We need a tracked firefighting robot with a water cannon. Municipal brigades want to stop sending people into warehouses and fuel yards that may collapse or explode. They buy by public tender, so price gets scored and the crew's own workshop has to find spares through normal dealers. Plan on 100 a year, with parts and labour under about $25,000 each.

It has to pass a 900 mm doorway, fit a 1.35 m long truck bay with the antennas off, and weigh no more than 150 kg. Their lines end in a male 2.5 inch NH coupling, 7.5 threads per inch. From 8 bar at our inlet they want 40 L/s, anything from a straight jet to wide fog, aimed 40 degrees to each side and from 25 to 65 degrees up. The water side gets a 12 bar proof test. They'll also slip a 2 kg foam tube over the nozzle. If power fails, the aim must stay put and a firefighter must be able to change it by hand.

It should drive at 1 m/s, climb a 25 degree ramp and a 150 mm kerb, and drag hose and kit from two points at the back, 570 N each. Run it on 48 V for an hour at 1,500 W. It must be sealed to IP65 and stand the heat near a fire while water is flowing. The operator needs to see ahead and behind, find hot spots through smoke, and get gas readings. One stop button must take power off every drive. The workshop should reach battery and electronics without taking the water side apart.

## Design

## What the water does to a 150 kg machine

At 8 bar, water leaves at √(2 × 0.8 MPa / 1000 kg/m³) = 40 m/s. At 40 kg/s, recoil is 1,600 N, more than the robot's weight of 1,471 N. That governs the layout more than driving does.

The ramp needs 1,471 × sin 25° = 622 N. The two tow points need 1,140 N.

## Choices at the limits

| Question | Taken | Alternative | Why it loses |
|---|---|---|---|
| Waterway | A 180° return bend brings the jet's line through both the pan and tilt axes | Tilt swivel straight after the first elbow | The jet sits 95 + 77 + 69 = 241 mm off the pan axis: 350 N m at 25°, against a 45 N m drive |
| Low jet at full pressure | Controller raises the lower limit, until the tracks are lengthened | Ballast | 25° needs about 181 kg |
| Holding the aim | Self-locking worms with handwheels | Spur gears and brakes | Hand aiming without power needs a brake release as well |
| Hull access | Two hatches in the floor | Roof hatch | The monitor's foot stands over the battery |
| Cover | Folded, welded aluminium | Moulded shell | Tooling spread over 100 a year works against the price |

## Keeping the front down

The jet's line passes through the tilt axis, 590 mm above ground and 570 mm ahead of the last road wheels' contact. At 25° the net backward moment is 1,450 × 0.59 − 676 × 0.57 = 470 N m. Weight gives about 390 N m, with the centre of mass estimated 265 mm ahead of that contact. At 35° recoil gives only 250 N m.

The controller therefore reads water pressure and slope and keeps the jet high enough, provisionally 35° at 8 bar and 21° at 4 bar. At 35° the tracks need a friction of 1,311 / (1,471 + 918) = 0.55, which wet ground may not give: this grip is to be tested as well.

This guard is software. The handwheels bypass it, and only the outside pump shuts off the water. On the hard stop, at 20° and 8 bar, the jet's net moment is 1,504 × 0.59 − 547 × 0.57 = 576 N m. The last road wheels, the sprockets and, below the hose coupling, the hull's stern must move back until weight alone holds the front down. An estimated 35 kg, or 343 N, goes back with them, so it takes more than (576 − 390) / (1,471 + 547 − 343) = 0.11 m, and further for the springs' squat and for slopes; that costs some mass and allows 25° at 8 bar, where grip is to be tested: it takes 0.68 friction.

## Tracks, drives and springs

Each 140 mm rubber track is built on an aramid belt and has central lugs. A 15-tooth nylon star drives the lugs, and aluminium discs guide their tips. The belt's pitch line runs at 114 mm radius.

Each side has a 1 kW motor on a 30:1 hollow-shaft gearbox. A 750 W motor would give 60 N m, 8% short of the tow:

- Speed: 3,000 / 30 = 100 rpm, or 1.19 m/s.
- Ramp: 622 / 2 × 0.114 = 35 N m, against 80 N m rated.
- Tow: 65 N m, against 60 × 1,000 / 750 = 80 rated and 120 peak.
- Holding: the 4 N m brake gives 120 N m at the sprocket.

The gearbox is rated at 130 N m, so the drivers are set to cap the torque at 120. With its brake the motor may be 175 mm long at most, or the electronics tray can't pass it. A 30 mm shaft in two 6206 bearings carries the track's pull, so the gearbox carries torque only.

Five trailing arms a side carry twin 100 mm wheels. The end arms have springs of 49 N/mm against pitching, the middle ones 13 N/mm. At ride height the ten support 4 × 273 + 6 × 81 = 1,578 N. There are no dampers.

An M10 jack screw sets each front idler, which can slide 18 mm back or 15 mm forward.

## One swivel, used twice

Pan and tilt share one housing casting, spigot, bronze wheel and worm. One housing pattern and the same gears, bearings and seals serve both axes, which suits price and tender. The worm's 4.4° lead angle holds the aim without a brake.

At 12 bar, water pushes each swivel apart with 1.2 × π/4 × 80² = 6.0 kN, taken by one of its two 61916 bearings, the one that seats on the housing's shoulder. Handbooks allow such light ball bearings a quarter of their static rating in thrust, here about 20 / 4 = 5 kN, so a stronger bearing must go in, or its maker must clear this one for the proof test. The return bend's 7 mm wall, reckoned as a straight pipe, sees 1.2 × 38 / 7 = 6.5 MPa.

Tilt must lift about 19 N m: an estimated 6 kg of nozzle at 0.15 m and the foam tube, its centre assumed 0.5 m out. It has 75 N m. On the pan axis, a jet 5 mm off line costs 8 N m of the 45.

The nozzle forms a ring gap round a baffle. The narrowest section is 56.9 × π × 6.25 = 1,117 mm², which passes 40 L/s at a discharge coefficient of 0.9 if all 8 bar reaches it. A sleeve gathers the sheet into a jet, or draws back 25 mm for fog.

## Pieces, materials, processes

| Pieces | Material | Process and what it asks |
|---|---|---|
| Hull, hatches, cover, tower | 5052 aluminium | Laser and bend; open folds, welded seams |
| Frame plates, skirts, sprocket discs | 6061-T6 | Laser; flat |
| Pedestal, bends, swivel housings | A356 | Sand casting; draft, machining stock |
| Collars, wheel hubs, spigots, nozzle body | 6061-T6 | Turning |
| Idler carriers | 6061-T6 | Milling |
| Wheels, sprocket stars | PA6 V0 | Turning, milling; metal sleeves for the stars' screws |
| Drive shafts | 42CrMo4 | Turning, milled keyways |
| Worms and their wheels | 420 stainless, phosphor bronze | Turned, hardened and ground; hobbed |
| Feed pipe and flange | 304 stainless | Sawn, laser cut, welded |
| Tracks | CR rubber | Moulded round the belt |

Motors, gearboxes, bearings, seals, battery, drivers, radios, cameras and actuator are bought. Bearings, screws and most seals are standard sizes.

## Dry electrics and loose cables

The electronics tray hangs face down under the closed roof, so fuses and plugs face the hatch and stay clear of water on the floor. Each hatch has a drain plug.

The 48 V line runs in AWG8 from battery through isolator, 50 A breaker and contactor to both drivers, 25 A each. One stop-button contact opens the contactor, and the other drops the relay that feeds the monitor's drives.

Three cables leave the deck through split grommets, with slack for pan and tilt. The cover's equipment shares one trunk plug. Two cameras look ahead, one of them thermal, and one looks back. The tower holds the gas detector, with a spray head above it that wets the robot from the feed pipe.

## Build and service

The hull is fitted out upside down through its floor. Side frames go on complete, then tracks, then sprockets, which slide into the lugs. Pedestal and feed pipe can be pressure-tested before the cover hides them. Monitor and nozzle go on last.

For service the robot stands on trestles. The battery comes down on its own plate, and the lid opens under drives and electronics. The cover lifts off only once the monitor is removed, so on each side a folded panel with nine screws opens the slopes above radios and distributor, clear of the tracks. These units are IP67, and the panels need no gasket.

## Check against the brief

| Target | Verdict |
|---|---|
| 900 mm door | Met: 793 mm over the skirt screws |
| 1.35 m bay | Met: 1,203 mm, inlet to lowered nozzle; the tracks end 65 mm ahead of the inlet, so they can move back by up to 1,350 − 1,203 + 65 = 212 mm |
| 150 kg | Estimated 147 kg without the longer tracks, which may use up the 3 kg left; to be weighed |
| NH hose | Met: female 2.5-7.5 NH swivel inlet |
| 40 L/s from 8 bar at the inlet | Missed: the gap needs all 8 bar, and the waterway takes some; a longer baffle stem must widen the gap, once that loss is worked out, and the ring between baffle and sleeve, π/4 × (76² − 64²) = 1,319 mm², must be checked for the straight jet |
| Jet to fog | To be tested |
| 40° each side | Met: 45° |
| 25 to 65° up | Range is 21 to 73°, but missed at 8 bar: about 35° is the lower limit |
| 12 bar proof | Not shown: 6.0 kN of thrust exceeds the swivel bearing's 5 kN or so; to be tested once that bearing is changed or cleared |
| Foam tube | Tilt torque met; the buyer must give the tube's bore, to be checked against the 104 mm sleeve; foam to be tested |
| Aim without power | Worms hold it and handwheels turn it; the hand effort, which includes back-driving the gearmotors, is still to be worked out; creep under vibration to be tested |
| 1 m/s | Met: 1.19 m/s |
| 25° ramp | Torque met; grip to be tested |
| 150 mm kerb | To be tested; idler axles are 248 mm up |
| 2 × 570 N tow | Torque met: 80 N m continuous against 65, which leaves 15 for the tracks' own drag; that drag and the grip, which takes 0.78 friction, to be tested |
| One hour at 1,500 W, 48 V | Met on capacity: 48 × 40 = 1,920 Wh |
| IP65, heat | To be tested |
| Views, hot spots, gas | Cameras, gas detector and radios are aboard; the operator's console is not designed here, and the view through smoke is to be tested |
| One stop button | Met for all five drives |
| Service access | Met for battery and the hull's electronics, from below on trestles, and for radios and distributor, through the cover's two screwed panels; missed for gas detector and sounder, which leave the tower only downward, with monitor and cover off; the tower's front needs a screwed panel, through which the rear camera can be unplugged as well; missed too for pressure sensor, antenna bases, front cameras, headlamps and warning lamps, which are fastened or plugged in beyond the side panels' openings, so the cover needs more panels there |
| 100 a year, $25,000 | Not costed; served by folded sheet, the shared swivel and bought drives |
| Spares from normal dealers | Bearings, screws and O-rings are standard; missed for parts made for this robot, such as tracks, wheels, sprocket stars, castings and worm gears, so a dealer must be found to stock them; makers of the bought drives and electronics are still to be chosen |

The model that follows still has the short tracks, the narrow gap, the closed tower and the cover without its further panels. All four must change before release, the tracks above all, since people stand at the handwheels. So must the swivel bearings, unless their maker clears them for the proof test.

design.py (build123d, millimetres) builds the pieces and their assembly, and ends with product, the parts list, where each made piece names the folder of its shop programs. Part 1 of 4:

FILE: design.py
"""Tracked firefighting robot with a 40 L/s monitor. X points forward, Y left, Z up."""
from functools import cache
from math import acos, asin, atan2, cos, degrees, hypot, pi, radians, sin, sqrt, tan

from build123d import *


SIDES = (-1, 1)  # right, left
FORE, AFT, LEFT, RIGHT, UP, DOWN = (1, 0, 0), (-1, 0, 0), (0, 1, 0), (0, -1, 0), (0, 0, 1), (0, 0, -1)
CUT = Mode.SUBTRACT
STANDING = (Align.CENTER, Align.CENTER, Align.MIN)

# Standards
PITCH = {3: 0.5, 4: 0.7, 5: 0.8, 6: 1, 8: 1.25, 10: 1.5, 12: 1.75}  # ISO 261 coarse
CLEAR = {3: 3.4, 4: 4.5, 5: 5.5, 6: 6.6, 8: 9, 10: 11}  # ISO 273 medium
CLINCH = {3: 4.2, 5: 6.4, 6: 8.7}  # holes for self-clinching nuts
NH_D, NH_PITCH, NH_GROOVE, NH_GASKET = 77.9, 25.4 / 7.5, 82, (65, 81, 4.8)  # NFPA 1963 2.5-7.5 NH hose thread and gasket
NH_FEMALE, NH_ENTRY = 78.3, 80  # the female thread with its allowance, and the mouth that leads the hose in
JIG_POINT = 0.3  # length of a 118 degree drill point, in diameters
EDGE_BREAK = 0.3  # on cut edges that a hand meets
SPANNER_D, SPANNER_DEPTH = 8, 5  # holes for a DIN 1810 B pin spanner
G_D, G_PITCH, G_DRILL = 20.95, 25.4 / 14, 19.2  # ISO 228 G1/2
KEY_W, KEY_H, KEY_SEAT, KEY_TOP = 8, 7, 4, 3.3  # DIN 6885 A 8 x 7

# Hull
HULL_Y, HULL_T, HULL_BEND = 232, 4, 6
HULL_REAR, HULL_FRONT, HULL_FLOOR, HULL_TOP = -470, 472, 105, 296
ROOF_REAR, ROOF_T = -456, 4
HULL_LINE = [(ROOF_REAR, HULL_TOP), (HULL_REAR, 245), (HULL_REAR, HULL_FLOOR), (415, HULL_FLOOR),
             (HULL_FRONT, 205), (HULL_FRONT, HULL_TOP)]
ROOF_TOP = HULL_TOP + ROOF_T
FOAM_T, FOAM_SET, SEAL_BAND, HATCH_SCREW_Y = 2.5, 1.6, 24, 72  # hatch gaskets, free and squeezed 36% down to their stop washers
HATCH_T, HATCH_Y = 4, 226  # both hatches are in the floor, and open with cover, monitor and waterway in place
LID, BELLY = (-440, 74), (76, 398)  # from and to: under the drives and electrics; the battery comes out downward on its plate
BELLY_TOP = HULL_FLOOR - FOAM_SET
PLUG_D, PLUG_PITCH, PLUG_FROM_END = 10, 1, 40  # each hatch is a sump, with a DIN 908 M10 x 1 drain plug
BREATHER_AT, BREATHER_D = (335, -110), 40  # in the roof over the battery, where the cover keeps the spray off
MEMBER_W, MEMBER_H, MEMBER_THREAD = 30, 30, 21  # cross members under the monitor
BAR_W, BAR_H, BAR_L, BAR_HOLES_Y = 20, 10, 400, (70, 184)  # the tray hangs from two bars, and the battery stands on two
TRAY_BARS_X, BATTERY_BARS_X = (-240, -5), (205, 335)
PANEL_Z, CHARGE_Y, KEY_Y, STOP_Y = 186, 152, 68, -100
ISOLATOR_HOLES = 50
EYE_Y, EYE_Z = 181, 136

# Tracks and wheels
TRACK_Y, TRACK_W, BELT_T, CORD, TREAD_H = 315, 140, 9, 4, 7
CORD_W, CORD_T, CORD_PIN_D = 130, 1, 2.5  # aramid ply on the pitch line
LUGS, LUG_W, LUG_H, LUG_ROOT, LUG_TIP = 50, 41, 18, 24, 12  # the tip runs between the sprocket's discs
GUIDE_W, GUIDE_H, LUG_LEAD_IN = 62, 11, 2  # the lug's foot runs between the wheels, with 1.5 of play each way
SPROCKET, SPROCKET_R, SPROCKET_TEETH, SPROCKET_PCD = (-390, 174), 110, 15, 76
STAR_WINDOWS, STAR_WINDOW_D = 124, 36
STAR_SLEEVE_D = 16  # the screws clamp metal only, and their sleeves drive the nylon as dowels
WHEEL_R, IDLER_R = 50, 85
ROAD_X, ROAD_Z = (-245, -87, 38, 163, 288), WHEEL_R + BELT_T + TREAD_H
LEADER, ROLLER, IDLER = (392, 102), (85, 345), (434, 248)
BELT_WHEELS = [(*SPROCKET, SPROCKET_R), (ROAD_X[0], ROAD_Z, WHEEL_R), (ROAD_X[-1], ROAD_Z, WHEEL_R),
               (*LEADER, WHEEL_R), (*IDLER, IDLER_R), (*ROLLER, WHEEL_R)]
WHEEL_W, WHEEL_DISH, WHEEL_WEB, CAP_PCD = 35.5, 32.5, 16, 54
IDLER_WINDOWS, IDLER_WINDOW_PCD, IDLER_WINDOW_D = 8, 110, 25
WHEEL_BEARING_SEAT, AXLE_SEAT = 35, 15.005  # 6202 in H7, on k5: only the ring that turns is tight
WHEEL_BOSS, WHEEL_NIP, AXLE_THREAD = 5, 0.04, 10  # the nut nips the wheel, and tightens on the axle's shoulder

# Side frames and suspension, behind the skirts
FRAME_GAP, FRAME_T = 45, 5
FRAME_HALF = FRAME_GAP / 2 + FRAME_T
ARM_L, ARM_EYE, ARM_ANGLE, ARM_TRAVEL, ARM_DROOP = 115, 65, 45, 24, 7  # under its weight a wheel can rise 40 and drop 9
ARM_GAP, CHEEK_T, HUB_D, BUSH_D, PIN_D = 35, 4, 41, 18, 14
HUB_LOBE, ROLLER_FLANK = 28, 35  # round the fixed hubs the plates stay 4 inside the lugs' tips
STRUT_L, STRUT_LEAN, STRUT_SEAT, STRUT_TUBE, STRUT_ROD = 125, 16, 14, 75.5, 83
STRUT_D, STRUT_GUIDE, STRUT_BORE, STRUT_THREAD = 22, 12.1, 17.5, 14
BUMP_Z, BUFFER_H, STRUT_DROOP, STRUT_WASHER = 18, 6, 6.8, (8.4, 16, 1.6)  # a rubber ring ends the stroke each way
STRUT_LEDGE = STRUT_L - STRUT_ROD + BUFFER_H + STRUT_DROOP  # below the tube's eye
SPRING = dict(outer=32, wire=4, active_coils=9, free_length=106)  # 13 N/mm; the ten springs just carry the robot as drawn
END_SPRING = dict(outer=34, wire=5.5, active_coils=8, free_length=105)  # 49 N/mm on the first and last arms, against pitching
SPRING_FITTED = STRUT_L - 2 * STRUT_SEAT
PIVOTS = [(x + ARM_L * cos(radians(ARM_ANGLE)), ROAD_Z + ARM_L * sin(radians(ARM_ANGLE))) for x in ROAD_X]
STRUT_FEET = [(x - ARM_EYE * cos(radians(ARM_ANGLE)), z - ARM_EYE * sin(radians(ARM_ANGLE))) for x, z in PIVOTS]
STRUT_WAY = (-sin(radians(STRUT_LEAN)), 0, cos(radians(STRUT_LEAN)))
STRUT_HEADS = [(x + STRUT_L * STRUT_WAY[0], z + STRUT_L * STRUT_WAY[2]) for x, z in STRUT_FEET]
STANDOFFS = [(x, z) for x in (-165, 236) for z in (180, 264)]
STANDOFF_L = TRACK_Y - FRAME_HALF - HULL_Y
TENSION_BACK, TENSION_ON = 18, 15  # forward, it takes up 22 of track
TONGUE_BACK, TONGUE_FRONT, TONGUE_H, CARRIER_BACK = 46, 24, 48, 52
JACK, JACK_BLOCK_W, JACK_BLOCK_H, JACK_L = (354, IDLER[1]), 16, 25, 60
JACK_WINDOW_X, JACK_WINDOW = 321, (46, 54)  # with the skirt off, a 16 mm spanner reaches head and lock nut from the side
SKIRT_Y, SKIRT_T = 389, 4
SKIRT_POSTS = [(-205, 240), (-20, 270), (100, 220), (282, 275)]
POST_L = SKIRT_Y - TRACK_Y - FRAME_HALF
SKIRT_LINE = [(-408, 192, 6), (-380, 172, 10), (-100, 192, 200), (260, 194, 200), (440, 160, 40), (520, 200, 50),
              (524, 302, 55), (95, 354, 80), (-25, 308, 80), (-362, 278, 10)]

# Track drive, measured outward from the hull's side
HOUSING_D, HOUSING_PCD, HOUSING_IN, HOUSING_OUT = 88, 108, -32, 43
HOUSING_FLANGE, HOUSING_FLANGE_T = 134, 14  # it sits on the hull's side metal to metal, and friction carries the drive's torque
HOUSING_GROOVE, HOUSING_GROOVE_DEPTH = (120, 128), 2.3  # for an O-ring 120 x 3, round the screws
SHAFT_D, SHAFT_IN_D, SHAFT_KEYS_Z, SHAFT_KEY_L = 30, 25, (-70, 82), 40
SHAFT_BEARINGS_Z, SHAFT_BEARING_SEAT = (-29, 16), 61.98  # 6206 in N7
SPROCKET_IN = STANDOFF_L
SPROCKET_OUT = SPROCKET_IN + 2 * FRAME_HALF
GEARBOX_W, GEARBOX_PCD, GEARBOX_NOSE = 90, 75, 75
MOTOR_AXIS, MOTOR_PCD = HOUSING_IN - GEARBOX_W / 2, 90  # 80 mm servo flange, 70 mm pilot

# Cover and tower
COVER_T, COVER_BEND = 2, 2.5
COVER_REAR, COVER_FRONT, COVER_Y, COVER_HEM = -452, 476, 235, 303
DECK_Y, DECK_REAR_Z, DECK_RISE, DECK_FALL, RIDGE_X = 112, 427, 5, 8.5, 90
EAVE_REAR_Z, EAVE_PEAK_X, EAVE_FRONT_Z = 412, -160, 404
NOTCH_R, NOTCH_Z = 62, 352
BRACKET_Y, BRACKET_REACH, BRACKET_RISE, BRACKET_T = 122, 21, 20, 3
BRACKETS_X = (-335, -45)  # a straight driver reaches both over the skirt
BRACKET_SCREWS, HEM_SLOT = 46, (28, 5)
STERN_VENTS_Y, STERN_VENT_Z, STERN_VENT = (170, 185, 200, 215), 366, (24, 5)
VENT_X, VENT_Z, VENT_ROWS, VENT_STEP = -168, 340, 9, 8
NOSE_Z, HEADLAMP_Y, NOSE_CAMERA_Y, CAMERA_PCD = 364, 150, 45, 46
RAIL_Z, RAIL_FROM, RAIL_TO, RAIL_W, RAIL_T = 372, -120, 290, 25, 6
RADIO_X, DISTRIBUTOR_X, UNIT_EARS = -40, 210, 130
RADIO_SLOPES = ("shoulder", "cheek")  # a panel on each side opens both above radios and distributor, with the monitor in place
RADIO_PANEL = [(290, 170, 8), (290, 228, 8), (-115, 228, 8), (-115, 168, 8), (-25, 122, 20), (110, 124, 20)]  # seen from above
RADIO_OPENING = [(274, 182, 8), (274, 212, 8), (-99, 212, 8), (-99, 178, 8), (-21, 138, 20), (108, 140, 20)]
RADIO_PANEL_SCREWS = (((-106, 174), (-22, 130)),
                      ((109, 132), (195, 154), (281, 176), (281, 220), (152, 220), (24, 220), (-106, 220)))  # on each slope
TOWER_BACK, TOWER_TOP, TOWER_BROW, TOWER_KINK, TOWER_TOE = -254, 762, -140, (-68, 636), (-102, 458)
TOWER_FOOT_Y, TOWER_TOP_Y = 54, 37
REAR_CAMERA_Z, PORT = 700, (-140, 694)

# Feed pipe, inlet and cooling spray
PIPE_Z, PIPE_D, PIPE_WALL, PIPE_REAR = 363, 76.1, 3, -438
INLET_X, INLET_D, UNION_D = -465, 80, 104  # M80 x 2 and M104 x 2
GRIP_D, GRIP_ROOT = 90, 86  # the inlet nipple's ribs
HOSE_LUG_D, HOSE_LUG_L, HOSE_LUG_SEAT = 10, 28, 11  # two pin lugs for a hose spanner
INLET_BRACKET_X, INLET_BRACKET_Y, INLET_BRACKET_T, THRUST_T = -400, 62, 4, 2
FEED_FLANGE, FEED_FLANGE_T, FEED_HOLES, FEED_REACH = 104, 8, 78, 125
GASKET_T, GASKET_SET = 2, 1.7  # free and squeezed
SPRAY_X, SPRAY_Z, SPRAY_SOCKET_H, VALVE_H, G_DEPTH = -183, 780, 26, 50, 12
SPRAY_HOLES_Z, SPRAY_TOP = 88, 99
FLUTES, FLUTE_D, FLUTE_PCD = 12, 12, 79  # round the spray cap
SENSOR_X = -240  # pressure tapping

# Monitor
PAN_X, PAN_Z, PAN_POSE, PAN_LIMIT = 207, 575, -10, 45
TILT_POSE, TILT_LIMIT = 21, 73
OVERTRAVEL = 1  # from the controller's limits to the hard stops
PEDESTAL_D, PEDESTAL_BORE, PEDESTAL_BEND, PEDESTAL_THREAD = 100, 84, 60, 96  # M96 x 2
FOOT_D, FOOT_SEAT, FOOT_HOLES = 200, 13, 120
PEDESTAL_H, PEDESTAL_INLET_Z, COLLAR_H = PAN_Z - ROOF_TOP, PIPE_Z - ROOF_TOP, 30
LOCK_RING_D, LOCK_RING_H, PEDESTAL_NECK = 110, 9, 44  # the collar is turned to its heading, and the ring jams it there
WATERWAY_D, WATERWAY_BORE, OUTLET_D, OUTLET_BORE = 90, 76, 82, 68
RETURN = dict(neck=14, radius=108, angle=180, tail=0)
OUTLET = dict(neck=14, radius=55, angle=90, tail=23)
RETURN_SLOPE, WORM_SLOPE = 57, 21
DRAIN_ANGLE, DRAIN_R, DRAIN_D = 33, RETURN["radius"] + 56, 34
FLANGE_D, FLANGE_T, FLANGE_PCD, PILOT_D, PILOT_H = 134, 12, 121, 90, 4
DRAFT = 1.5

# Swivel, the same for pan and tilt, measured along the flow from the housing's inlet face
SWIVEL_H, SWIVEL_BORE, SPIGOT_D, SPIGOT_BORE, SPIGOT_TOP, SEAL_DEPTH = 64, 110, 80, 66, 77, 17
LINER_D, LINER_L = 84, 15  # the spigot's seals run in a hard-anodised liner, pressed in with retaining compound
WEEP_D, WEEP_Z, WEEP_ANGLE = 3, 3, 159  # a leak runs out between seals and bearing; on the tilt swivel the hole looks down
CROWN_REACH = RETURN["neck"] + SPIGOT_TOP + OUTLET["neck"] + OUTLET["radius"]  # the jet's line meets both axes, so recoil turns neither
CROWN_BEND = 95
CROWN = dict(neck=24, radius=CROWN_BEND, angle=90, tail=CROWN_REACH - CROWN_BEND)
SWIVEL_PILOT, ELBOW_PILOT, WHEEL_BORE, NOSE_ROOM = SWIVEL_BORE - 0.1, PILOT_D - 0.1, SPIGOT_D + 0.1, SPIGOT_D + 0.6
SWIVEL_BEARINGS_Z, WORM_Z, SWIVEL_DOWEL = (6, 44), 33, RETURN_SLOPE - WORM_SLOPE - 90
MODULE, WHEEL_TEETH, WHEEL_FACE, WHEEL_KEY_L, PRESSURE_ANGLE, BACKLASH = 2, 52, 14, 18, 20, 0.2
WORM_D, WORM_L, WORM_TIP, WORM_PIN_Z = 26, 40, 1.32, -73
WORM_SEAT, WORM_JOURNALS = 12.01, ((-52, -42), (42, 54))  # 6201 on k6, ground once the flanks are hard
LEAD_ANGLE = degrees(asin(MODULE / WORM_D))  # 4.4 degrees: it locks itself
WORM_LEAD = pi * MODULE / cos(radians(LEAD_ANGLE))
WHEEL_PITCH_R = WHEEL_TEETH * WORM_LEAD / (2 * pi)
WORM_X = WHEEL_PITCH_R + WORM_D / 2
WHEEL_D, THROAT_R = 109.4, WORM_D / 2 - MODULE
HOB_R = 20  # fed in radially, and larger than the worm: contact starts at mid-face, and 0.1 of running in spreads it to 450 MPa at 75 N m
BARREL_D, BARREL_BORE, BARREL_HALF, BARREL_PCD = 50, 32, 56, 41
GEARMOTOR_OFFSET, GEARMOTOR_CLOCK, GEARMOTOR_T = 78, -12, 30
GUARD_X, GUARD_Y, GUARD_W, GUARD_T, GUARD_HOLES = 79, -25, 45, 5, 24
HAND_SHAFT_D, HAND_SHAFT_Z, PAN_SHAFT_L, TILT_SHAFT_L = 16, -63.5, 68, 238
CRANK_ANGLE = 110
HAND_SOCKETS = (12, 12.2)  # the tilt shaft rocks on its pin, so that its bush puts no side load on the worm
STOP_ANGLE, STOP_R, STOP_D, STOP_L, STOP_SEAT = 129, 72.5, 8, 24, 12  # a post on the housing meets two pins in the spigot's flange
STOP_EAR, STOP_RELIEF_R, STOP_RELIEF_D = 18, 86, 36  # the post's ear is cut back underneath, where the outlet elbow swings by
STEADY_HALF, STEADY_FACE, STEADY_BORE, STEADY_SPOT, BUSH_WASHER = 14, 9, 20, 50, (21, 34, 3)  # the spot face runs right off the lug's sides

# Nozzle, measured along the jet
NIPPLE_L, NOZZLE_Z, NOZZLE_L, BARREL_Z, SLEEVE_BORE = 44, 22, 168, 70, 76
SPIDER_Z, SPIDER_T, SPIDER_D, STEM_TAIL = 26, 8, 68, 22
BAFFLE_GAP = 6.1
SLEEVE_TRAVEL, SLEEVE_L, SLEEVE_FLAT, SLEEVE_SCREW_Z = 25, 104, 46, 14
SLEEVE_MOUTH, FOG_ANGLE = 95, 120
NOZZLE_BARREL, SLEEVE_SEAL_Z = SLEEVE_BORE - 0.4, 153
GUIDE_RING, GUIDE_RINGS_Z = (72.9, 75.94, 4), (97, 161)  # ISO 10766 strip 4 x 1.55: the sleeve rides on PTFE over 68, and touches no metal
ACTUATOR_FLAT, ACTUATOR_AXIS, ACTUATOR_SEAT, ACTUATOR_ENDS = 46, 67, 48, (-16, 58)
ROD_AXIS, ROD_EYE = 57, 18  # the rod lies on the barrel's side of its actuator
CLAMP_D, CLAMP_GROOVE = 96, (73, 55, 62.1)  # the actuator's collar is turned to its place once the nozzle is tight
STEM_L = NOZZLE_L + BAFFLE_GAP - SPIDER_Z - SPIDER_T - 14

# Electrics in the hull
BATTERY_X, BATTERY_SIZE = 270, (200, 336, 138)
TRAY_T = 3
TRAY_BACK = HULL_TOP - BAR_H  # it hangs under the roof, face down: fuses and plugs look at the hatch, clear of any water in the hull
DRIVER_X, DRIVER_Y, DRIVER_EARS = -50, 126, 150
CONVERTER_X, CONTACTOR_X, FUSE_BOX_X, TRAY_EARS = -125, -220, -340, 104
LANE_Y, LANE_TIES_X = 68, (-90, -195, -300)
BOARD_X, BOARD_SIZE, BOARD_HOLES, BOARD_T, BOARD_LIFT = -10, (110, 140), (100, 130), 1.6, 12
SOCKET_X, SOCKETS_Y, TRUNK_Y = 104, (85, 120, 155, -85), -140  # pan, tilt, nozzle, spray valve with pressure sensor; cover


# ---------------------------------------------------------------- Sketches and cutters

def spot(origin, z_dir=UP, x_dir=None):
    """A place whose Z points along z_dir."""
    z_dir = Vector(z_dir).normalized()
    x_dir = Vector(x_dir or (LEFT if abs(z_dir.X) > 0.9 else FORE))
    return Location(Plane(origin, x_dir - z_dir * x_dir.dot(z_dir), z_dir))


def lift(z):
    return Pos(0, 0, z)


def turn(angle):
    return Rot(0, 0, angle)


def flip(z=0):
    """At height z, looking down."""
    return lift(z) * Rot(180, 0, 0)


def circle_of(pcd, count, start=0):
    return [turn(start + 360 * k / count) * Pos(pcd / 2, 0) for k in range(count)]


def corners_of(length, width):
    return [Pos(i * length / 2, j * width / 2) for i in SIDES for j in SIDES]


def round_about(d, z, *angles):
    """Places on a cylinder, looking outward."""
    return [turn(angle) * spot((d / 2, 0, z), FORE) for angle in angles]


def spread(first, last, count):
    return [first + (last - first) * k / (count - 1) for k in range(count)]


def both_hands(half):
    """Points on the left, then their images on the right, in order round."""
    return half + [(x, -y, *more) for x, y, *more in half[::-1]]


def corners(points):
    """Each corner of a closed outline with the ways to its neighbours and its radius or chamfer."""
    flat = [Vector(p[0], p[1]) for p in points]
    for k, here in enumerate(flat):
        yield here, (flat[k - 1] - here).normalized(), (flat[(k + 1) % len(flat)] - here).normalized(), sum(points[k][2:])


def outline(points):
    """A face through corners (x, y) or (x, y, radius)."""
    ends, edges = [], []
    for here, back, on, radius in corners(points):
        half = acos(back.dot(on)) / 2
        ends.append((here + back * (radius / tan(half)), here + on * (radius / tan(half))))
        if radius:
            crest = here + (back + on).normalized() * (radius / sin(half) - radius)
            edges.append(Edge.make_three_point_arc(ends[-1][0], crest, ends[-1][1]))
    edges += [Edge.make_line(ends[k - 1][1], end[0]) for k, end in enumerate(ends)]
    face = Face(Wire.combine(edges)[0])
    return face if face.normal_at().Z > 0 else -face


def half_section(points):
    """The section of a round piece through corners (diameter, z) or (diameter, z, chamfer)."""
    rim = []
    for here, back, on, edge in corners([(p[0] / 2, *p[1:]) for p in points]):
        rim += [here + back * edge, here + on * edge] if edge else [here]
    return Face(Wire.make_polygon([(p.X, 0, p.Y) for p in rim]))


def ring_section(bore, outside, z0, z1, edge=0):
    inner = edge if bore else 0
    return half_section([(bore, z0, inner), (outside, z0, edge), (outside, z1, edge), (bore, z1, inner)])


def strip(line, thickness, radius):
    """The section of a bent sheet that lies to the left of a line."""
    line = [Vector(p) for p in line]
    ways = [(b - a).normalized() for a, b in zip(line, line[1:])]
    near, far = [], []
    for point, come, go in zip(line, ways[:1] + ways, ways + ways[-1:]):
        across = point + Vector(UP).cross(come + go) * (thickness / (1 + come.dot(go)))
        bend = come.cross(go).Z
        radii = (0, 0) if abs(bend) < 1e-9 else (radius + thickness, radius)[::1 if bend > 0 else -1]
        near.append((point.X, point.Y, radii[0]))
        far.append((across.X, across.Y, radii[1]))
    return outline(near + far[::-1])


def drilled(d, depth, point=0.18):
    """A blind hole with the drill's point, going down from z = 0."""
    return Solid.revolve(half_section([(0, 0), (d, 0), (d, -depth), (0, -depth - point * d)]), 360, Axis.Z)


def tapped(d, depth, core=None):
    """A blind thread in a hole that is drilled two pitches deeper."""
    core = core or round(d - PITCH[d], 1)
    return drilled(core, depth + 2 * (d - core)).fuse(Solid.make_cylinder(d / 2, depth, Plane.XY.offset(-depth)))


def reamed(d, depth, point=0.18):
    return drilled(d - 0.2, depth + 0.6, point).fuse(Solid.make_cylinder(d / 2, depth, Plane.XY.offset(-depth)))


def pipe(d, neck, radius, angle, tail):
    """A round body that rises along Z, bends toward X and runs on straight."""
    start, middle, end = (pipe_end(neck, radius, angle * part, 0).position for part in (0, 0.5, 1))
    path = [Edge.make_line((0, 0, 0), start), Edge.make_three_point_arc(start, middle, end)]
    if tail:
        path.append(Edge.make_line(end, pipe_end(neck, radius, angle, tail).position))
    return Solid.sweep(Face(Wire.make_circle(d / 2)), Wire(path))


def pipe_end(neck, radius, angle, tail):
    return Pos(radius, 0, neck) * Rot(0, angle, 0) * Pos(-radius, 0, tail)


def crowned(half_width, z0, z1):
    """The section across a cast plate, thickest at the parting Y = 0."""
    fall = half_width * tan(radians(DRAFT))
    return Plane.YZ * outline([(0, z0), (half_width, z0 + fall), (half_width, z1 - fall), (0, z1),
                               (-half_width, z1 - fall), (-half_width, z0 + fall)])


# ---------------------------------------------------------------- Faceted sheet shells

def through(a, b, c):
    """The plane through three points that run anticlockwise, seen from outside."""
    return Plane(spot(a, (Vector(b) - Vector(a)).cross(Vector(c) - Vector(a))))


def both_sides(name, plane):
    mirrored = [(v.X, -v.Y, v.Z) for v in (plane.origin, plane.z_dir)]
    return {"right " + name: plane, "left " + name: Plane(spot(*mirrored))}


def risen(x):
    return (x - COVER_REAR) * tan(radians(DECK_RISE))


RIDGE = (RIDGE_X, -DECK_Y, DECK_REAR_Z + risen(RIDGE_X))
EAVE_PEAK = (EAVE_PEAK_X, -COVER_Y, EAVE_REAR_Z + risen(EAVE_PEAK_X))
COVER = {
    "deck": Plane(spot(RIDGE, (-tan(radians(DECK_RISE)), 0, 1))),
    "foredeck": Plane(spot(RIDGE, (tan(radians(DECK_FALL)), 0, 1))),
    **both_sides("shoulder", through((COVER_REAR, -COVER_Y, EAVE_REAR_Z), EAVE_PEAK, RIDGE)),
    **both_sides("cheek", through(EAVE_PEAK, (COVER_FRONT, -COVER_Y, EAVE_FRONT_Z), RIDGE)),
    **both_sides("wall", Plane(spot((0, -COVER_Y, 0), RIGHT))),
    "stern": Plane(spot((COVER_REAR, 0, 0), AFT, RIGHT)),
    "nose": Plane(spot((COVER_FRONT, 0, 0), FORE)),
    "open": Plane(spot((0, 0, COVER_HEM), DOWN)),
}
KINK = (TOWER_KINK[0], 0, TOWER_KINK[1])
TOWER = {
    **both_sides("side", through((0, -TOWER_FOOT_Y, TOWER_TOE[1]), (0, -TOWER_TOP_Y, TOWER_TOP),
                                 (TOWER_BACK, -TOWER_TOP_Y, TOWER_TOP))),
    "top": Plane(spot((0, 0, TOWER_TOP))),
    "back": Plane(spot((TOWER_BACK, 0, 0), AFT, RIGHT)),
    "brow": through(KINK, (TOWER_BROW, 1, TOWER_TOP), (TOWER_BROW, -1, TOWER_TOP)),
    "chin": through(KINK, (TOWER_TOE[0], -1, TOWER_TOE[1]), (TOWER_TOE[0], 1, TOWER_TOE[1])),
    "open": Plane(spot(RIDGE, -COVER["deck"].z_dir)),
}


def facet(shell, name, folds=()):
    """The flat part of one outer face: it ends where a bend starts, or at a welded seam."""
    plane, order = shell[name], list(shell)
    rim = [plane.from_local_coords((2000 * u, 2000 * v)) for u, v in ((-1, -1), (1, -1), (1, 1), (-1, 1))]
    for other, limit in shell.items():
        if other == name:
            continue
        facing = plane.z_dir.dot(limit.z_dir)
        if (name, other) in folds or (other, name) in folds:
            back = (COVER_BEND + COVER_T) * (1 - facing)
        elif facing > 0.3:  # butt seam
            back = COVER_T * (1 - facing) + 0.1 * sqrt(1 - facing ** 2)
        else:  # lapped corner
            back = COVER_T * (max(0, -facing) + (order.index(other) < order.index(name)))
        depths = [(limit.origin - p).dot(limit.z_dir) - back for p in rim]
        kept = []
        for k, (p, depth) in enumerate(zip(rim, depths)):
            if depth * depths[k - 1] < 0:
                kept.append(p + (rim[k - 1] - p) * (depth / (depth - depths[k - 1])))
            if depth >= 0:
                kept.append(p)
        rim = kept
    return Face(Wire.make_polygon(rim))


def facets(shell, folds):
    return [facet(shell, name, folds) for name in dict.fromkeys(sum(folds, ()))]


def bends(shell, folds):
    """The round of each fold, as long as both of its facets."""
    for pair in folds:
        first, second = (shell[name] for name in pair)
        along, facing = first.z_dir.cross(second.z_dir).normalized(), first.z_dir.dot(second.z_dir)
        back = (COVER_BEND + COVER_T) * (1 - facing)
        edges = [sorted((Vector(v) for v in facet(shell, name, folds).vertices()
                         if abs((other.origin - Vector(v)).dot(other.z_dir) - back) < 1e-6), key=along.dot)
                 for name, other in zip(pair, (second, first))]
        span = max(along.dot(e[0]) for e in edges), min(along.dot(e[-1]) for e in edges)
        a, b = (edges[0][0] + along * (s - along.dot(edges[0][0])) for s in span)
        inward = first.z_dir * -COVER_T
        yield Solid.revolve(Face(Wire.make_polygon([a, b, b + inward, a + inward])), degrees(acos(facing)),
                            Axis(a + inward - first.z_dir * COVER_BEND, along))


def on_facet(plane, point, way=UP):
    """The place, square to a facet, where a line through the point meets it."""
    point, way = Vector(point), Vector(way)
    return spot(point + way * ((plane.origin - point).dot(plane.z_dir) / way.dot(plane.z_dir)), plane.z_dir)


# ---------------------------------------------------------------- Places

def side_view(side, point, out=0):
    """On a track's middle plane, or out from it, with X forward and Y up."""
    return spot((point[0], side * (TRACK_Y + out), point[1]), RIGHT)


def outward(side, point, out=0):
    return spot((point[0], side * (TRACK_Y + out), point[1]), (0, side, 0))


def on_frames(points, out=0):
    return [outward(side, p, out) for side in SIDES for p in points]


def both_ends(places, z):
    """Outboard and inboard, each looking away from the middle."""
    return [at * end for at in places for end in (lift(z), flip(-z))]


def on_panel(y, z=PANEL_Z):
    return spot((HULL_REAR, y, z), AFT, RIGHT)


def on_shoulder(x, y):
    return on_facet(COVER["left shoulder" if y > 0 else "right shoulder"], (x, y))


def on_rail(side, x):
    return spot((x, side * (COVER_Y - COVER_T - RAIL_T), RAIL_Z), (0, -side, 0))


def on_tray(x, y=0):
    return Pos(x, y) * flip(TRAY_BACK - TRAY_T)


def hatch_screws(ends, count):
    row = spread(ends[0] + SEAL_BAND / 2, ends[1] - SEAL_BAND / 2, count)
    return both_hands([(row[0], HATCH_SCREW_Y), *((x, HATCH_Y - SEAL_BAND / 2) for x in row), (row[-1], HATCH_SCREW_Y)])


def flange_screws(dowel=0):
    """Five of six places round a monitor flange; the sixth holds the dowel."""
    return circle_of(FLANGE_PCD, 6, dowel)[1:]


ROAD_AXLES, FIXED_AXLES, IDLER_AXLES = on_frames([(x, ROAD_Z) for x in ROAD_X]), on_frames([LEADER, ROLLER]), on_frames([IDLER])
AXLES = ROAD_AXLES + FIXED_AXLES + IDLER_AXLES
STRUTS = [spot((x, side * TRACK_Y, z), STRUT_WAY) for side in SIDES for x, z in STRUT_FEET]
DRIVES = on_frames([SPROCKET], HULL_Y - TRACK_Y)
MOTORS = [spot((at * Pos(GEARBOX_NOSE, 0, MOTOR_AXIS)).position, FORE, (0, 0, side)) for side, at in zip(SIDES, DRIVES)]  # sockets inboard

WALL_Y, STERN_X, NOSE_X = COVER_Y - COVER_T, COVER_REAR + COVER_T, COVER_FRONT - COVER_T
BRACKETS = [spot((x, y, ROOF_TOP), UP, way) for side in SIDES for x, y, way in (
    (STERN_X, side * BRACKET_Y, AFT), *((x, side * WALL_Y, (0, side, 0)) for x in BRACKETS_X), (NOSE_X, side * BRACKET_Y, FORE))]
BRACKET_HOLES = [spot((0, side * BRACKET_SCREWS / 2, BRACKET_RISE), FORE) for side in SIDES]
BRACKET_FEET = [tuple((at * Pos(-BRACKET_REACH, 0)).position)[:2] for at in BRACKETS]
INLET_FEET = [(STERN_X + BRACKET_REACH, side * INLET_BRACKET_Y) for side in SIDES]
LID_SCREWS, BELLY_SCREWS = hatch_screws(LID, 5), hatch_screws(BELLY, 3)
HATCH_SEATS = [Pos(*p) * flip(HULL_FLOOR) for p in LID_SCREWS + BELLY_SCREWS]
DRAIN_PLUGS = [Pos(rear + PLUG_FROM_END, 0) * flip(BELLY_TOP - HATCH_T) for rear, _ in (LID, BELLY)]
BREATHER = Pos(*BREATHER_AT, ROOF_TOP)
ROOF_NUTS = BRACKET_FEET + INLET_FEET
FOOT_SCREWS = [Pos(PAN_X, 0) * at for at in corners_of(FOOT_HOLES, FOOT_HOLES)]
DECK_SOCKETS = [Pos(SOCKET_X, y, ROOF_TOP) for y in SOCKETS_Y]
TRUNK_SOCKET = Pos(SOCKET_X, TRUNK_Y, ROOF_TOP)

ANTENNAS = [on_shoulder(-420, -162), on_shoulder(-420, 162), on_shoulder(-338, 162)]
DECK_LAMPS = [on_shoulder(-254, side * 165) for side in SIDES]
TIE_MOUNTS = [at for side in SIDES for at in (
    spot((COVER_REAR, side * 211, 388), AFT), on_shoulder(-418, side * 212), on_shoulder(-267, side * 212),
    on_shoulder(-187, side * 197), on_shoulder(-58, side * 128))]
DECK_TIES = [on_facet(COVER["deck"], (x, side * y)) for x, y in ((-434, 77), (-288, 49)) for side in SIDES]
TIE_MOUNTS += DECK_TIES + [spot((COVER_REAR, side * 215, 310), AFT) for side in SIDES]
GROMMETS = [on_facet(COVER["foredeck"], p) for p in ((172, 72), (222, 80), (268, 52))]
RADIO_PANEL_SEATS = [on_facet(COVER[hand + slope], (x, side * y)) for side, hand in zip(SIDES, ("right ", "left "))
                     for slope, points in zip(RADIO_SLOPES, RADIO_PANEL_SCREWS) for x, y in points]
HEADLAMPS = [spot((COVER_FRONT, side * HEADLAMP_Y, NOSE_Z), FORE) for side in SIDES]
CAMERAS = [spot((TOWER_BACK, 0, REAR_CAMERA_Z), AFT, RIGHT)] + [
    spot((COVER_FRONT, side * NOSE_CAMERA_Y, NOSE_Z), FORE, UP) for side in SIDES]
PORTS = [on_facet(TOWER[name], (PORT[0], 0, PORT[1]), LEFT) for name in ("right side", "left side")]
COMMAND_RADIO, VIDEO_RADIO, DISTRIBUTOR = on_rail(-1, RADIO_X), on_rail(1, RADIO_X), on_rail(-1, DISTRIBUTOR_X)

INLET = spot((INLET_X, 0, PIPE_Z), AFT)
HOSE_LUGS, UNION_HOLES, NIPPLE_HOLES = round_about(108, 87, 110, 290), round_about(124, 67, 30, 90), round_about(90, 7, 30, 90)
FEED_FACE = spot((PAN_X - FEED_REACH, 0, PIPE_Z), AFT)
PIPE_FRONT = PAN_X - FEED_REACH - GASKET_SET - 3
SPRAY_SOCKET = Pos(SPRAY_X, 0, PIPE_Z + PIPE_D / 2)
SENSOR_SOCKET = spot((SENSOR_X, -PIPE_D / 2, PIPE_Z), RIGHT)
SENSOR = SENSOR_SOCKET * lift(SPRAY_SOCKET_H)
SPRAY_VALVE = SPRAY_SOCKET * lift(SPRAY_SOCKET_H)
RISER = SPRAY_VALVE * lift(VALVE_H - G_DEPTH)
RISER_L = round(SPRAY_Z + G_DEPTH - RISER.position.Z)
SPRAY_HEAD = RISER * lift(RISER_L - G_DEPTH)

PAN = Pos(PAN_X, 0, PAN_Z) * turn(180)
PAN_CLOCK, TILT_CLOCK = 90 + PAN_POSE, 90 - WORM_SLOPE - TILT_POSE  # each spigot in its housing
CROWN_AT = PAN * turn(PAN_CLOCK) * lift(SPIGOT_TOP)
RETURN_AT = CROWN_AT * pipe_end(**CROWN) * turn(90 - RETURN_SLOPE) * Pos(2 * RETURN["radius"], 0, -RETURN["neck"]) * turn(180)
TILT = RETURN_AT * flip() * turn(-SWIVEL_DOWEL)
SWIVELS, CLOCKS = [PAN, TILT], [PAN_CLOCK, TILT_CLOCK]
SPIGOTS = [at * turn(clock) for at, clock in zip(SWIVELS, CLOCKS)]
SWINGS = [(90 - PAN_LIMIT, 90 + PAN_LIMIT), (90 - WORM_SLOPE - TILT_LIMIT, TILT_CLOCK)]
STOP_POST, STOP_LEAD = turn(STOP_ANGLE) * Pos(STOP_R, 0, SWIVEL_H), degrees(asin(STOP_D / STOP_R)) + OVERTRAVEL
STOP_RELIEF = turn(STOP_ANGLE) * Pos(STOP_RELIEF_R, 0) * flip()
STOP_PINS = [round_about(FLANGE_D, SPIGOT_TOP - FLANGE_T / 2, STOP_ANGLE + STOP_LEAD - low, STOP_ANGLE - STOP_LEAD - high) for low, high in SWINGS]
GREASE_POINT = spot((0, -(FLANGE_D + 1) / 2, WORM_Z), RIGHT)
WEEP = round_about(SWIVEL_BORE, WEEP_Z, WEEP_ANGLE)[0]
RETURN_WEEP = RETURN_AT.inverse() * TILT * WEEP
WORM_AXIS = spot((WORM_X, 0, WORM_Z), LEFT)
BARRELS = [at * WORM_AXIS * turn(GEARMOTOR_CLOCK) for at in SWIVELS]
BARREL_SCREWS = circle_of(BARREL_PCD, 3, 60)
GEARMOTORS = [at * lift(BARREL_HALF) for at in BARRELS]
WORMS = [at * WORM_AXIS * turn(-WHEEL_TEETH * clock) for at, clock in zip(SWIVELS, CLOCKS)]
HAND_SHAFTS = [at * flip(HAND_SHAFT_Z) for at in WORMS]
HANDWHEELS = [at * lift(length - 12) * turn(180) for at, length in zip(HAND_SHAFTS, (PAN_SHAFT_L, TILT_SHAFT_L))]
GUARD_SCREWS = [Pos(GUARD_X, GUARD_Y + side * GUARD_HOLES / 2, SWIVEL_H) for side in SIDES]
STEADY = CROWN_AT.inverse() * TILT * WORM_AXIS * flip()  # the tilt hand shaft, where it crosses the crown elbow's middle
STEADY *= lift(-STEADY.position.Y / Plane(STEADY).z_dir.Y)
STEADY_SEAT = STEADY * flip(-STEADY_FACE)
DRAIN = Pos(RETURN["radius"], 0, RETURN["neck"]) * Rot(0, DRAIN_ANGLE - 90, 0) * lift(DRAIN_R)
FLANGE_SEATS = ([at * hole * flip(-FLANGE_T) for at in SWIVELS for hole in flange_screws(SWIVEL_DOWEL)]
                + [at * hole * lift(SPIGOT_TOP + FLANGE_T) for at in SPIGOTS for hole in flange_screws()])
CLIPPED = (5, 15)  # the flange screws that hold a cable clip
OUTLET_AT = SPIGOTS[1] * lift(SPIGOT_TOP)
NIPPLE = OUTLET_AT * pipe_end(**OUTLET) * turn(180)
NOZZLE = NIPPLE * lift(NOZZLE_Z)
NOZZLE_HOLES, CLAMP_SCREWS = round_about(92, 41, 90, 270), round_about(CLAMP_D, CLAMP_GROOVE[2] - 3.1, 120, 240)
ACTUATOR_SCREWS = [spot((ACTUATOR_FLAT, side * 9.5, BARREL_Z - 6.5), FORE) for side in SIDES]
SLEEVE = NOZZLE * lift(BARREL_Z + SLEEVE_TRAVEL)

BATTERY = Pos(BATTERY_X, 0, BELLY_TOP + BAR_H)
TRAY = flip(TRAY_BACK)
DRIVERS = [on_tray(DRIVER_X, side * DRIVER_Y) for side in SIDES]
CONVERTER, CONTACTOR, FUSE_BOX = (on_tray(x) * turn(90) for x in (CONVERTER_X, CONTACTOR_X, FUSE_BOX_X))
TRAY_UNIT_SCREWS = [at * Pos(end * ears / 2, 0) for units, ears in ((DRIVERS, DRIVER_EARS), ([CONVERTER, CONTACTOR, FUSE_BOX], TRAY_EARS))
                    for at in units for end in SIDES]
TRAY_SCREWS = [(x, side * y) for x, y in zip(TRAY_BARS_X, BAR_HOLES_Y) for side in SIDES]
TRAY_TIES = [on_tray(x, side * LANE_Y) for side in SIDES for x in LANE_TIES_X]
TIE_SEATS = [at * flip(-COVER_T) for at in TIE_MOUNTS] + TRAY_TIES
BATTERY_SCREWS = [(x, side * BAR_HOLES_Y[1]) for x in BATTERY_BARS_X for side in SIDES]
BOARD_POSTS = corners_of(*BOARD_HOLES) + [Pos(side * BOARD_HOLES[0] / 2, 0) for side in SIDES]
BOARD = on_tray(BOARD_X) * lift(BOARD_LIFT - TRAY_T)
BOARD_PLUGS = {  # J1 onward: x and y of pin 1, and the nets of the pins
    "supply": (-42, -52, "VIN GND"), "bus": (-44, -16, "CANH CANL GND -"), "safety": (-44, 19, "+24V_STOP COIL +24V_STOP STOP - -"),
    **{name.lower(): (34, y, f"{name}_M1 {name}_M2 +24V_{name} {name}_POS GND -") for name, y in (("PAN", 8), ("TILT", -21), ("NOZZLE", -50))},
    "valve": (41, 37, "+24V_VALVE VALVE +24V_SENSOR PRESSURE"), "trunk": (30, 57, "+24V_RADIO GND A B HEADLAMPS LAMPS SOUNDER +24V_LAMPS")}

# Sockets of the bought units: x and y on the lid, and their size
DRIVER_H, CONVERTER_H, CONTACTOR_H, FUSE_BOX_H, RADIO_H = 40, 32, 62, 40, 30
DRIVER_PORTS = {"supply": (-50, 0, 26), "phases": (-15, 0, 24), "feedback": (20, 0, 18), "bus in": (52, 14, 14), "bus out": (52, -14, 14)}
CONVERTER_PORTS = {"in": (0, 22, 14), "out": (0, -22, 14), "enable": (-26, 0, 12)}
CONTACTOR_STUDS = {"in": (0, 18), "right": (16, -12), "left": (-16, -12)}
FUSE_BOX_STUDS = {"in": (0, 24), "out": (0, -24), "minus": (-30, 24), "right": (30, -24), "left": (-30, -24)}
CONTACTOR_PORTS, FUSE_BOX_PORTS = {"coil": (24, 18, 10)}, {"aux": (30, 20, 14)}
COMMAND_PORTS = {"aerial": (-35, 0, 7), "link": (35, 0, 9)}
VIDEO_PORTS = {"aerial 1": (-42, -14, 7), "aerial 2": (-42, 14, 7), "camera 1": (-14, 14, 9), "supply": (14, 14, 9),
               "camera 2": (42, -14, 9), "camera 3": (42, 14, 9)}
DISTRIBUTOR_PORTS = {name: (-44 + 22 * (k // 2), 28 * (k % 2) - 14, 9) for k, name in enumerate(
    ("trunk", "spare", "radio", "lamp 1", "gas", "lamp 2", "video", "sounder", "headlamp 2", "headlamp 1"))}
MOTOR_PORTS = {"phases": (95, 24), "feedback": (155, 18)}
BATTERY_PORTS = {"power": (60, 72, 38), "charge": (100, 72, 20)}
ISOLATOR_STUDS = {"in": (-13, 0), "out": (13, 0)}
PORT_H, ISOLATOR_DEPTH = 6, 34
TERMINALS = {(unit, name): top * Pos(*p, PORT_H) for unit, top, studs in (
    ("Isolator", on_panel(0) * flip(-ISOLATOR_DEPTH), ISOLATOR_STUDS), ("Contactor", CONTACTOR * lift(CONTACTOR_H), CONTACTOR_STUDS),
    ("Fuse box", FUSE_BOX * lift(FUSE_BOX_H), FUSE_BOX_STUDS)) for name, p in studs.items()}


# ---------------------------------------------------------------- Hull

def make_hull_tub():
    with BuildPart() as tub:
        extrude(Plane.XZ * strip(HULL_LINE, HULL_T, HULL_BEND), HULL_Y - HULL_T, both=True)
        with BuildSketch(Plane.YZ.offset(HULL_REAR)):
            with Locations([(y, PANEL_Z) for y in (CHARGE_Y, KEY_Y, STOP_Y)]):
                Circle(22.5 / 2)  # IEC 60947-5-1 panel hole
            with Locations([(side * EYE_Y, EYE_Z) for side in SIDES]):
                Circle(CLEAR[10] / 2)
            with Locations((0, PANEL_Z)):
                Circle(24)
                with Locations(corners_of(ISOLATOR_HOLES, ISOLATOR_HOLES)):
                    Circle(CLINCH[5] / 2)
        extrude(amount=HULL_T, mode=CUT)
        with BuildSketch(Plane.XY.offset(HULL_FLOOR)):  # hatches
            add([hatch_outline(ends, SEAL_BAND) for ends in (LID, BELLY)])
            with Locations(LID_SCREWS + BELLY_SCREWS):
                Circle(CLINCH[6] / 2)
        extrude(amount=HULL_T, mode=CUT)
    return tub.part


def make_hull_side():
    with BuildPart() as side:
        with BuildSketch():
            add(outline([HULL_LINE[0], *((*p, HULL_BEND + HULL_T) for p in HULL_LINE[1:-1]), HULL_LINE[-1]]))
            with Locations(SPROCKET):
                Circle(HOUSING_D / 2 + 0.15, mode=CUT)
                with Locations(circle_of(HOUSING_PCD, 6)):
                    Circle(CLEAR[8] / 2, mode=CUT)
            with Locations(STANDOFFS):
                Circle(CLEAR[10] / 2, mode=CUT)
        extrude(amount=HULL_T / 2, both=True)
    return side.part


def hatch_outline(ends, inset=0):
    return outline(both_hands([(ends[0] + inset, HATCH_Y - inset, 5), (ends[1] - inset, HATCH_Y - inset, 5)]))


def make_hull_roof():
    with BuildPart() as roof:
        with BuildSketch():
            with Locations(((ROOF_REAR + HULL_FRONT) / 2, 0)):
                RectangleRounded(HULL_FRONT - ROOF_REAR, 2 * HULL_Y, 3)
            for places, d in ((ROOF_NUTS, CLINCH[6]), (FOOT_SCREWS, CLEAR[10]), ([BREATHER_AT], BREATHER_D + 0.5),
                              ([(SOCKET_X, y) for y in SOCKETS_Y], 16.3), ([(SOCKET_X, TRUNK_Y)], 22.3)):
                with Locations(places):
                    Circle(d / 2, mode=CUT)
        extrude(amount=ROOF_T)
    return roof.part


def hatch_gasket(ends, screws):
    with BuildPart() as gasket:  # its holes grip the stop washers
        extrude(hatch_outline(ends) - hatch_outline(ends, SEAL_BAND), FOAM_T / 2, both=True)
        with Locations(screws):
            Hole(11.6 / 2)
    return gasket.part


def hatch_plate(ends, screws):
    with BuildPart() as plate:
        extrude(hatch_outline(ends), HATCH_T)
        with Locations(screws):
            Hole(CLEAR[6] / 2)
        with Locations((ends[0] + PLUG_FROM_END, 0)):
            Hole(PLUG_D / 2)
    return plate.part


def make_lid_gasket():
    return hatch_gasket(LID, LID_SCREWS)


def make_belly_gasket():
    return hatch_gasket(BELLY, BELLY_SCREWS)


def make_lid():
    return hatch_plate(LID, LID_SCREWS)


def make_belly_plate():
    return hatch_plate(BELLY, BELLY_SCREWS)


def make_cross_member():
    with BuildPart() as member:
        Box(MEMBER_W, 2 * (HULL_Y - HULL_T), MEMBER_H, align=STANDING)
        with Locations([(0, side * FOOT_HOLES / 2, MEMBER_H) for side in SIDES]):
            add(tapped(10, MEMBER_THREAD), mode=CUT)  # blind, so that the hull stays tight
    return member.part


def make_floor_bar():
    with BuildPart() as bar:
        Box(BAR_W, BAR_L, BAR_H, align=STANDING)
        with Locations([(0, side * y) for side in SIDES for y in BAR_HOLES_Y]):
            Hole(6 / 2)
    return bar.part


def make_tray():
    with BuildPart() as tray:
        extrude(outline(both_hands([(-380, 85, 8), (-135, 85, 8), (-135, 196, 8), (47, 196, 8)])), TRAY_T)
        with Locations(TRAY_SCREWS):
            Hole(CLEAR[6] / 2)
        with Locations([TRAY.inverse() * at for at in TRAY_UNIT_SCREWS]):
            Hole(CLINCH[5] / 2)
        with Locations([Pos(BOARD_X, 0) * at for at in BOARD_POSTS]):
            Hole(4.2 / 2)
        with Locations([TRAY.inverse() * at for at in TRAY_TIES]):
            Hole(CLEAR[4] / 2)
    return tray.part


def make_control_board():
    with BuildPart() as board:
        Box(*BOARD_SIZE, BOARD_T, align=STANDING)
        with Locations(BOARD_POSTS):
            Hole(3.2 / 2)
    return board.part

# ---------------------------------------------------------------- Running gear

def belt_path():
    """The cord line as arcs and straights in turn: wheel, outward angle at the start, angle swept, length."""
    spans = list(zip(BELT_WHEELS, BELT_WHEELS[1:] + BELT_WHEELS[:1]))
    apart = [hypot(b[0] - a[0], b[1] - a[1]) for a, b in spans]
    normals = [atan2(b[1] - a[1], b[0] - a[0]) - acos((a[2] - b[2]) / d) for (a, b), d in zip(spans, apart)]
    for k, (a, b) in enumerate(spans):
        wrap = (normals[k] - normals[k - 1]) % (2 * pi)
        yield a, normals[k - 1], wrap, wrap * (a[2] + CORD)
        yield a, normals[k], 0, sqrt(apart[k] ** 2 - (a[2] - b[2]) ** 2)


BELT = list(belt_path())
BELT_PITCH = sum(part[3] for part in BELT) / LUGS
SPROCKET_CLOCK = degrees(BELT[0][1])


def on_belt(distance):
    """A place on the belt's inner face, with X pointing outward."""
    for (x, z, r), start, wrap, length in BELT:
        if distance <= length:
            return Pos(x, z) * turn(degrees(start + wrap * distance / length)) * Pos(r, 0 if wrap else distance)
        distance -= length


def belt_face(grow):
    arcs = [Edge.make_three_point_arc(*[(x + (r + grow) * cos(start + wrap * f), z + (r + grow) * sin(start + wrap * f))
                                        for f in (0, 0.5, 1)]) for (x, z, r), start, wrap, _ in BELT[::2]]
    return Face(Wire([edge for k, arc in enumerate(arcs) for edge in (Edge.make_line(arcs[k - 1] @ 1, arc @ 0), arc)]))


def track_lug():
    foot, tip = GUIDE_W / 2, LUG_W / 2
    across = both_hands([(2, foot), (-3, foot), (-GUIDE_H, foot - LUG_LEAD_IN), (-GUIDE_H, tip), (-LUG_H, tip - LUG_LEAD_IN)])
    with BuildPart() as lug:
        extrude(outline(both_hands([(2, LUG_ROOT / 2), (-LUG_H, LUG_TIP / 2)])), foot, both=True)
        extrude(Plane.XZ * outline(across), LUG_ROOT, both=True, mode=Mode.INTERSECT)
    return lug.part


def make_track_cord():
    with BuildPart() as cord:
        extrude(belt_face(CORD + CORD_T / 2) - belt_face(CORD - CORD_T / 2), CORD_W / 2, both=True)
    return cord.part


def make_track():
    crest, lug, cord = BELT_T + TREAD_H, track_lug(), make_track_cord()
    tread = outline([(BELT_T - 3, -12), (crest, -7), (crest, 7), (BELT_T - 3, 12)])
    with BuildPart() as track:  # cured round its cord in the outline that it runs in
        extrude(belt_face(BELT_T) - belt_face(0), TRACK_W / 2, both=True)
        with Locations([on_belt(k * BELT_PITCH) for k in range(LUGS)]):
            add(lug)
        for side, stagger in zip(SIDES, (0, 0.5)):  # two staggered rows of tread bars
            with BuildSketch():
                with Locations([on_belt((k + stagger) * BELT_PITCH) for k in range(LUGS)]):
                    add(tread)
            extrude(amount=side * TRACK_W / 2)
        add(cord, mode=CUT)
        with Locations(both_ends([on_belt(k * BELT_PITCH) * Pos(CORD, 0) for k in range(0, LUGS, 2)], CORD_W / 2)):
            Cylinder(CORD_PIN_D / 2, TRACK_W - CORD_W, align=STANDING, mode=CUT)  # the mould's pins centre the cord
    return track.part


def make_frame_plate():
    lobes = [p for road, (x, z) in zip(ROAD_X, PIVOTS)
             for p in ((road - 18, 188, 10), (road + 45, 188, 10), (x - 13, z - 16, 10), (x + 13, z - 16, 10))]
    back, front = IDLER[0] - TONGUE_BACK - TENSION_BACK, IDLER[0] + TONGUE_FRONT + TENSION_ON
    toe, heel, chin, top = LEADER[0] + HUB_LOBE, LEADER[1] - HUB_LOBE, IDLER[1] - 42, IDLER[1] + 42
    peak = ROLLER[1] + HUB_LOBE / sin(radians(ROLLER_FLANK))
    base = (peak - top) * tan(radians(ROLLER_FLANK))
    rest = [(LEADER[0] - 34, heel, HUB_LOBE), (toe, heel, HUB_LOBE), (toe, chin, 15), (front + 11, chin, 34), (front + 11, top, 34),
            (ROLLER[0] + base, top, 30), (ROLLER[0], peak, HUB_LOBE), (ROLLER[0] - base, top, 30), (-215, 280, 20), (ROAD_X[0] - 18, 240, 15)]
    with BuildPart() as plate:
        with BuildSketch():
            add(outline(lobes[:-2] + rest))
            with Locations(((back + front) / 2, IDLER[1])):
                RectangleRounded(front - back, TONGUE_H + 0.3, 8, mode=CUT)
            with Locations((JACK_WINDOW_X, JACK[1])):
                RectangleRounded(*JACK_WINDOW, 6, mode=CUT)
            for places, d in (([LEADER, ROLLER], HUB_D), (PIVOTS + STRUT_HEADS + [JACK], 8.4),
                              (STANDOFFS, CLEAR[10]), (SKIRT_POSTS, CLEAR[6])):
                with Locations(places):
                    Circle(d / 2, mode=CUT)
            with Locations((-90, 256), (45, 258), (155, 258)):  # windows let mud out
                SlotOverall(90, 30, mode=CUT)
        extrude(amount=FRAME_T / 2, both=True)
    return plate.part


def make_skirt():
    with BuildPart() as skirt:
        extrude(outline(SKIRT_LINE), SKIRT_T / 2, both=True)
        with Locations(SKIRT_POSTS):
            Hole(CLEAR[6] / 2)
    return skirt.part


def tapped_spacer(d, length, thread, depth):
    """A round bar, drilled through and tapped from both ends."""
    core, half = round(thread - PITCH[thread], 1), length / 2
    with BuildPart() as spacer:
        revolve(half_section([(core, -half), (d, -half, 0.5), (d, half, 0.5), (core, half)]), Axis.Z)
        with Locations(lift(half), flip(-half)):
            Hole(thread / 2, depth)
    return spacer.part


def make_standoff():
    return tapped_spacer(32, STANDOFF_L, 10, 23)


def make_skirt_post():
    return tapped_spacer(14, POST_L, 6, 15)


def make_frame_pin():
    return tapped_spacer(PIN_D - 0.06, FRAME_GAP, 8, 14)


def make_arm_pin():
    return tapped_spacer(PIN_D - 0.06, ARM_GAP, 8, 14)


def make_frame_spacer():
    with BuildPart() as spacer:
        revolve(ring_section(0, 22, -FRAME_GAP / 2, FRAME_GAP / 2, 0.5), Axis.Z)
        Hole(CLEAR[10] / 2)
    return spacer.part


def make_arm_cheek():
    with BuildPart() as cheek:
        with BuildSketch() as shape:
            with Locations((-ARM_L / 2, 0)):
                SlotCenterToCenter(ARM_L, 27)
            with Locations((-ARM_L, 0)):
                Circle(25)
            fillet(shape.vertices().filter_by_position(Axis.X, -ARM_L + 15, -ARM_L + 24), 20)
            for x, d in ((0, BUSH_D), (-ARM_EYE, 8.4), (-ARM_L, HUB_D)):
                with Locations((x, 0)):
                    Circle(d / 2, mode=CUT)
            with Locations((-35, 0)):
                SlotOverall(30, 10, mode=CUT)
        extrude(amount=CHEEK_T / 2, both=True)
    return cheek.part


def make_pivot_bush():
    end, shoulder, seat = FRAME_GAP / 2 - 0.2, ARM_GAP / 2, BUSH_D + 0.04
    with BuildPart() as bush:
        revolve(half_section([(PIN_D, -end, 0.4), (seat, -end, 0.5), (seat, -shoulder), (21, -shoulder), (21, shoulder),
                              (seat, shoulder), (seat, end, 0.5), (PIN_D, end, 0.4)]), Axis.Z)
    return bush.part


def make_strut_rod():
    with BuildPart() as rod:
        revolve(half_section([(0, -12), (33, -12, 3), (33, STRUT_SEAT), (STRUT_D, STRUT_SEAT), (STRUT_D, BUMP_Z, 0.5), (11.92, BUMP_Z),
                              (11.92, STRUT_ROD, 0.3), (0, STRUT_ROD)]), Axis.Z)
        with Locations(lift(STRUT_ROD)):
            add(tapped(8, STRUT_THREAD), mode=CUT)
        with Locations(Plane.XZ):
            Hole(PIN_D / 2)
    return rod.part


def make_strut_tube():
    with BuildPart() as tube:
        revolve(half_section([(0, -12), (33, -12, 3), (33, STRUT_SEAT), (STRUT_D, STRUT_SEAT), (STRUT_D, STRUT_TUBE, 1), (0, STRUT_TUBE)]), Axis.Z)
        with Locations(flip(-12)):
            CounterBoreHole(STRUT_GUIDE / 2, STRUT_BORE / 2, 12 + STRUT_LEDGE)
        with Locations(Plane.XZ):
            Hole(PIN_D / 2)
    return tube.part


def wheel_hub(gap):
    """Holds two 6202 bearings, and is pressed into two plates that stand a gap apart."""
    half = [(45, gap / 2), (HUB_D + 0.05, gap / 2), (HUB_D + 0.05, FRAME_HALF, 0.6), (WHEEL_BEARING_SEAT, FRAME_HALF, 0.5),
            (WHEEL_BEARING_SEAT, FRAME_HALF - 11), (30, FRAME_HALF - 11)]
    with BuildPart() as hub:
        revolve(half_section(half + [(d, -z, *edge) for d, z, *edge in half[::-1]]), Axis.Z)
    return hub.part


def make_arm_hub():
    return wheel_hub(ARM_GAP)


def make_frame_hub():
    return wheel_hub(FRAME_GAP)


def make_axle():
    collar, seat = FRAME_HALF - 11, FRAME_HALF + WHEEL_WEB
    half = [(19, collar), (AXLE_SEAT, collar), (AXLE_SEAT, seat, 0.3), (7.8, seat), (7.8, seat + 3), (AXLE_THREAD, seat + 3),
            (AXLE_THREAD, 57, 1), (0, 57)]
    with BuildPart() as axle:
        revolve(half_section(half + [(d, -z, *edge) for d, z, *edge in half[::-1]]), Axis.Z)
    return axle.part


def wheel(radius):
    rim, dish, web = 2 * radius, 2 * radius - 18, WHEEL_WEB + WHEEL_NIP
    with BuildPart() as disc:  # its boss covers the bearing's seal, across a gap of 0.8
        revolve(half_section([(14.93, 0, 0.5), (21, 0), (21, 0.8), (HUB_D, 0.8), (HUB_D, WHEEL_BOSS), (rim, WHEEL_BOSS, 1.5), (rim, WHEEL_W, 2),
                              (dish, WHEEL_W), (dish - 6, WHEEL_DISH), (40, WHEEL_DISH), (40, web), (14.93, web)]), Axis.Z)
        with Locations([lift(WHEEL_DISH) * at for at in circle_of(CAP_PCD, 4, 20)]):
            add(drilled(3.3, 13), mode=CUT)
    return disc.part


def make_road_wheel():
    return wheel(WHEEL_R)


def make_idler_wheel():
    with BuildPart() as idler:
        add(wheel(IDLER_R))
        with Locations(circle_of(IDLER_WINDOW_PCD, IDLER_WINDOWS)):
            Hole(IDLER_WINDOW_D / 2)
    return idler.part


def make_hub_cap():
    with BuildPart() as cap:
        Cylinder(35, 2, align=STANDING)
        with Locations(circle_of(CAP_PCD, 4, 20)):
            Hole(CLEAR[4] / 2)
    return cap.part
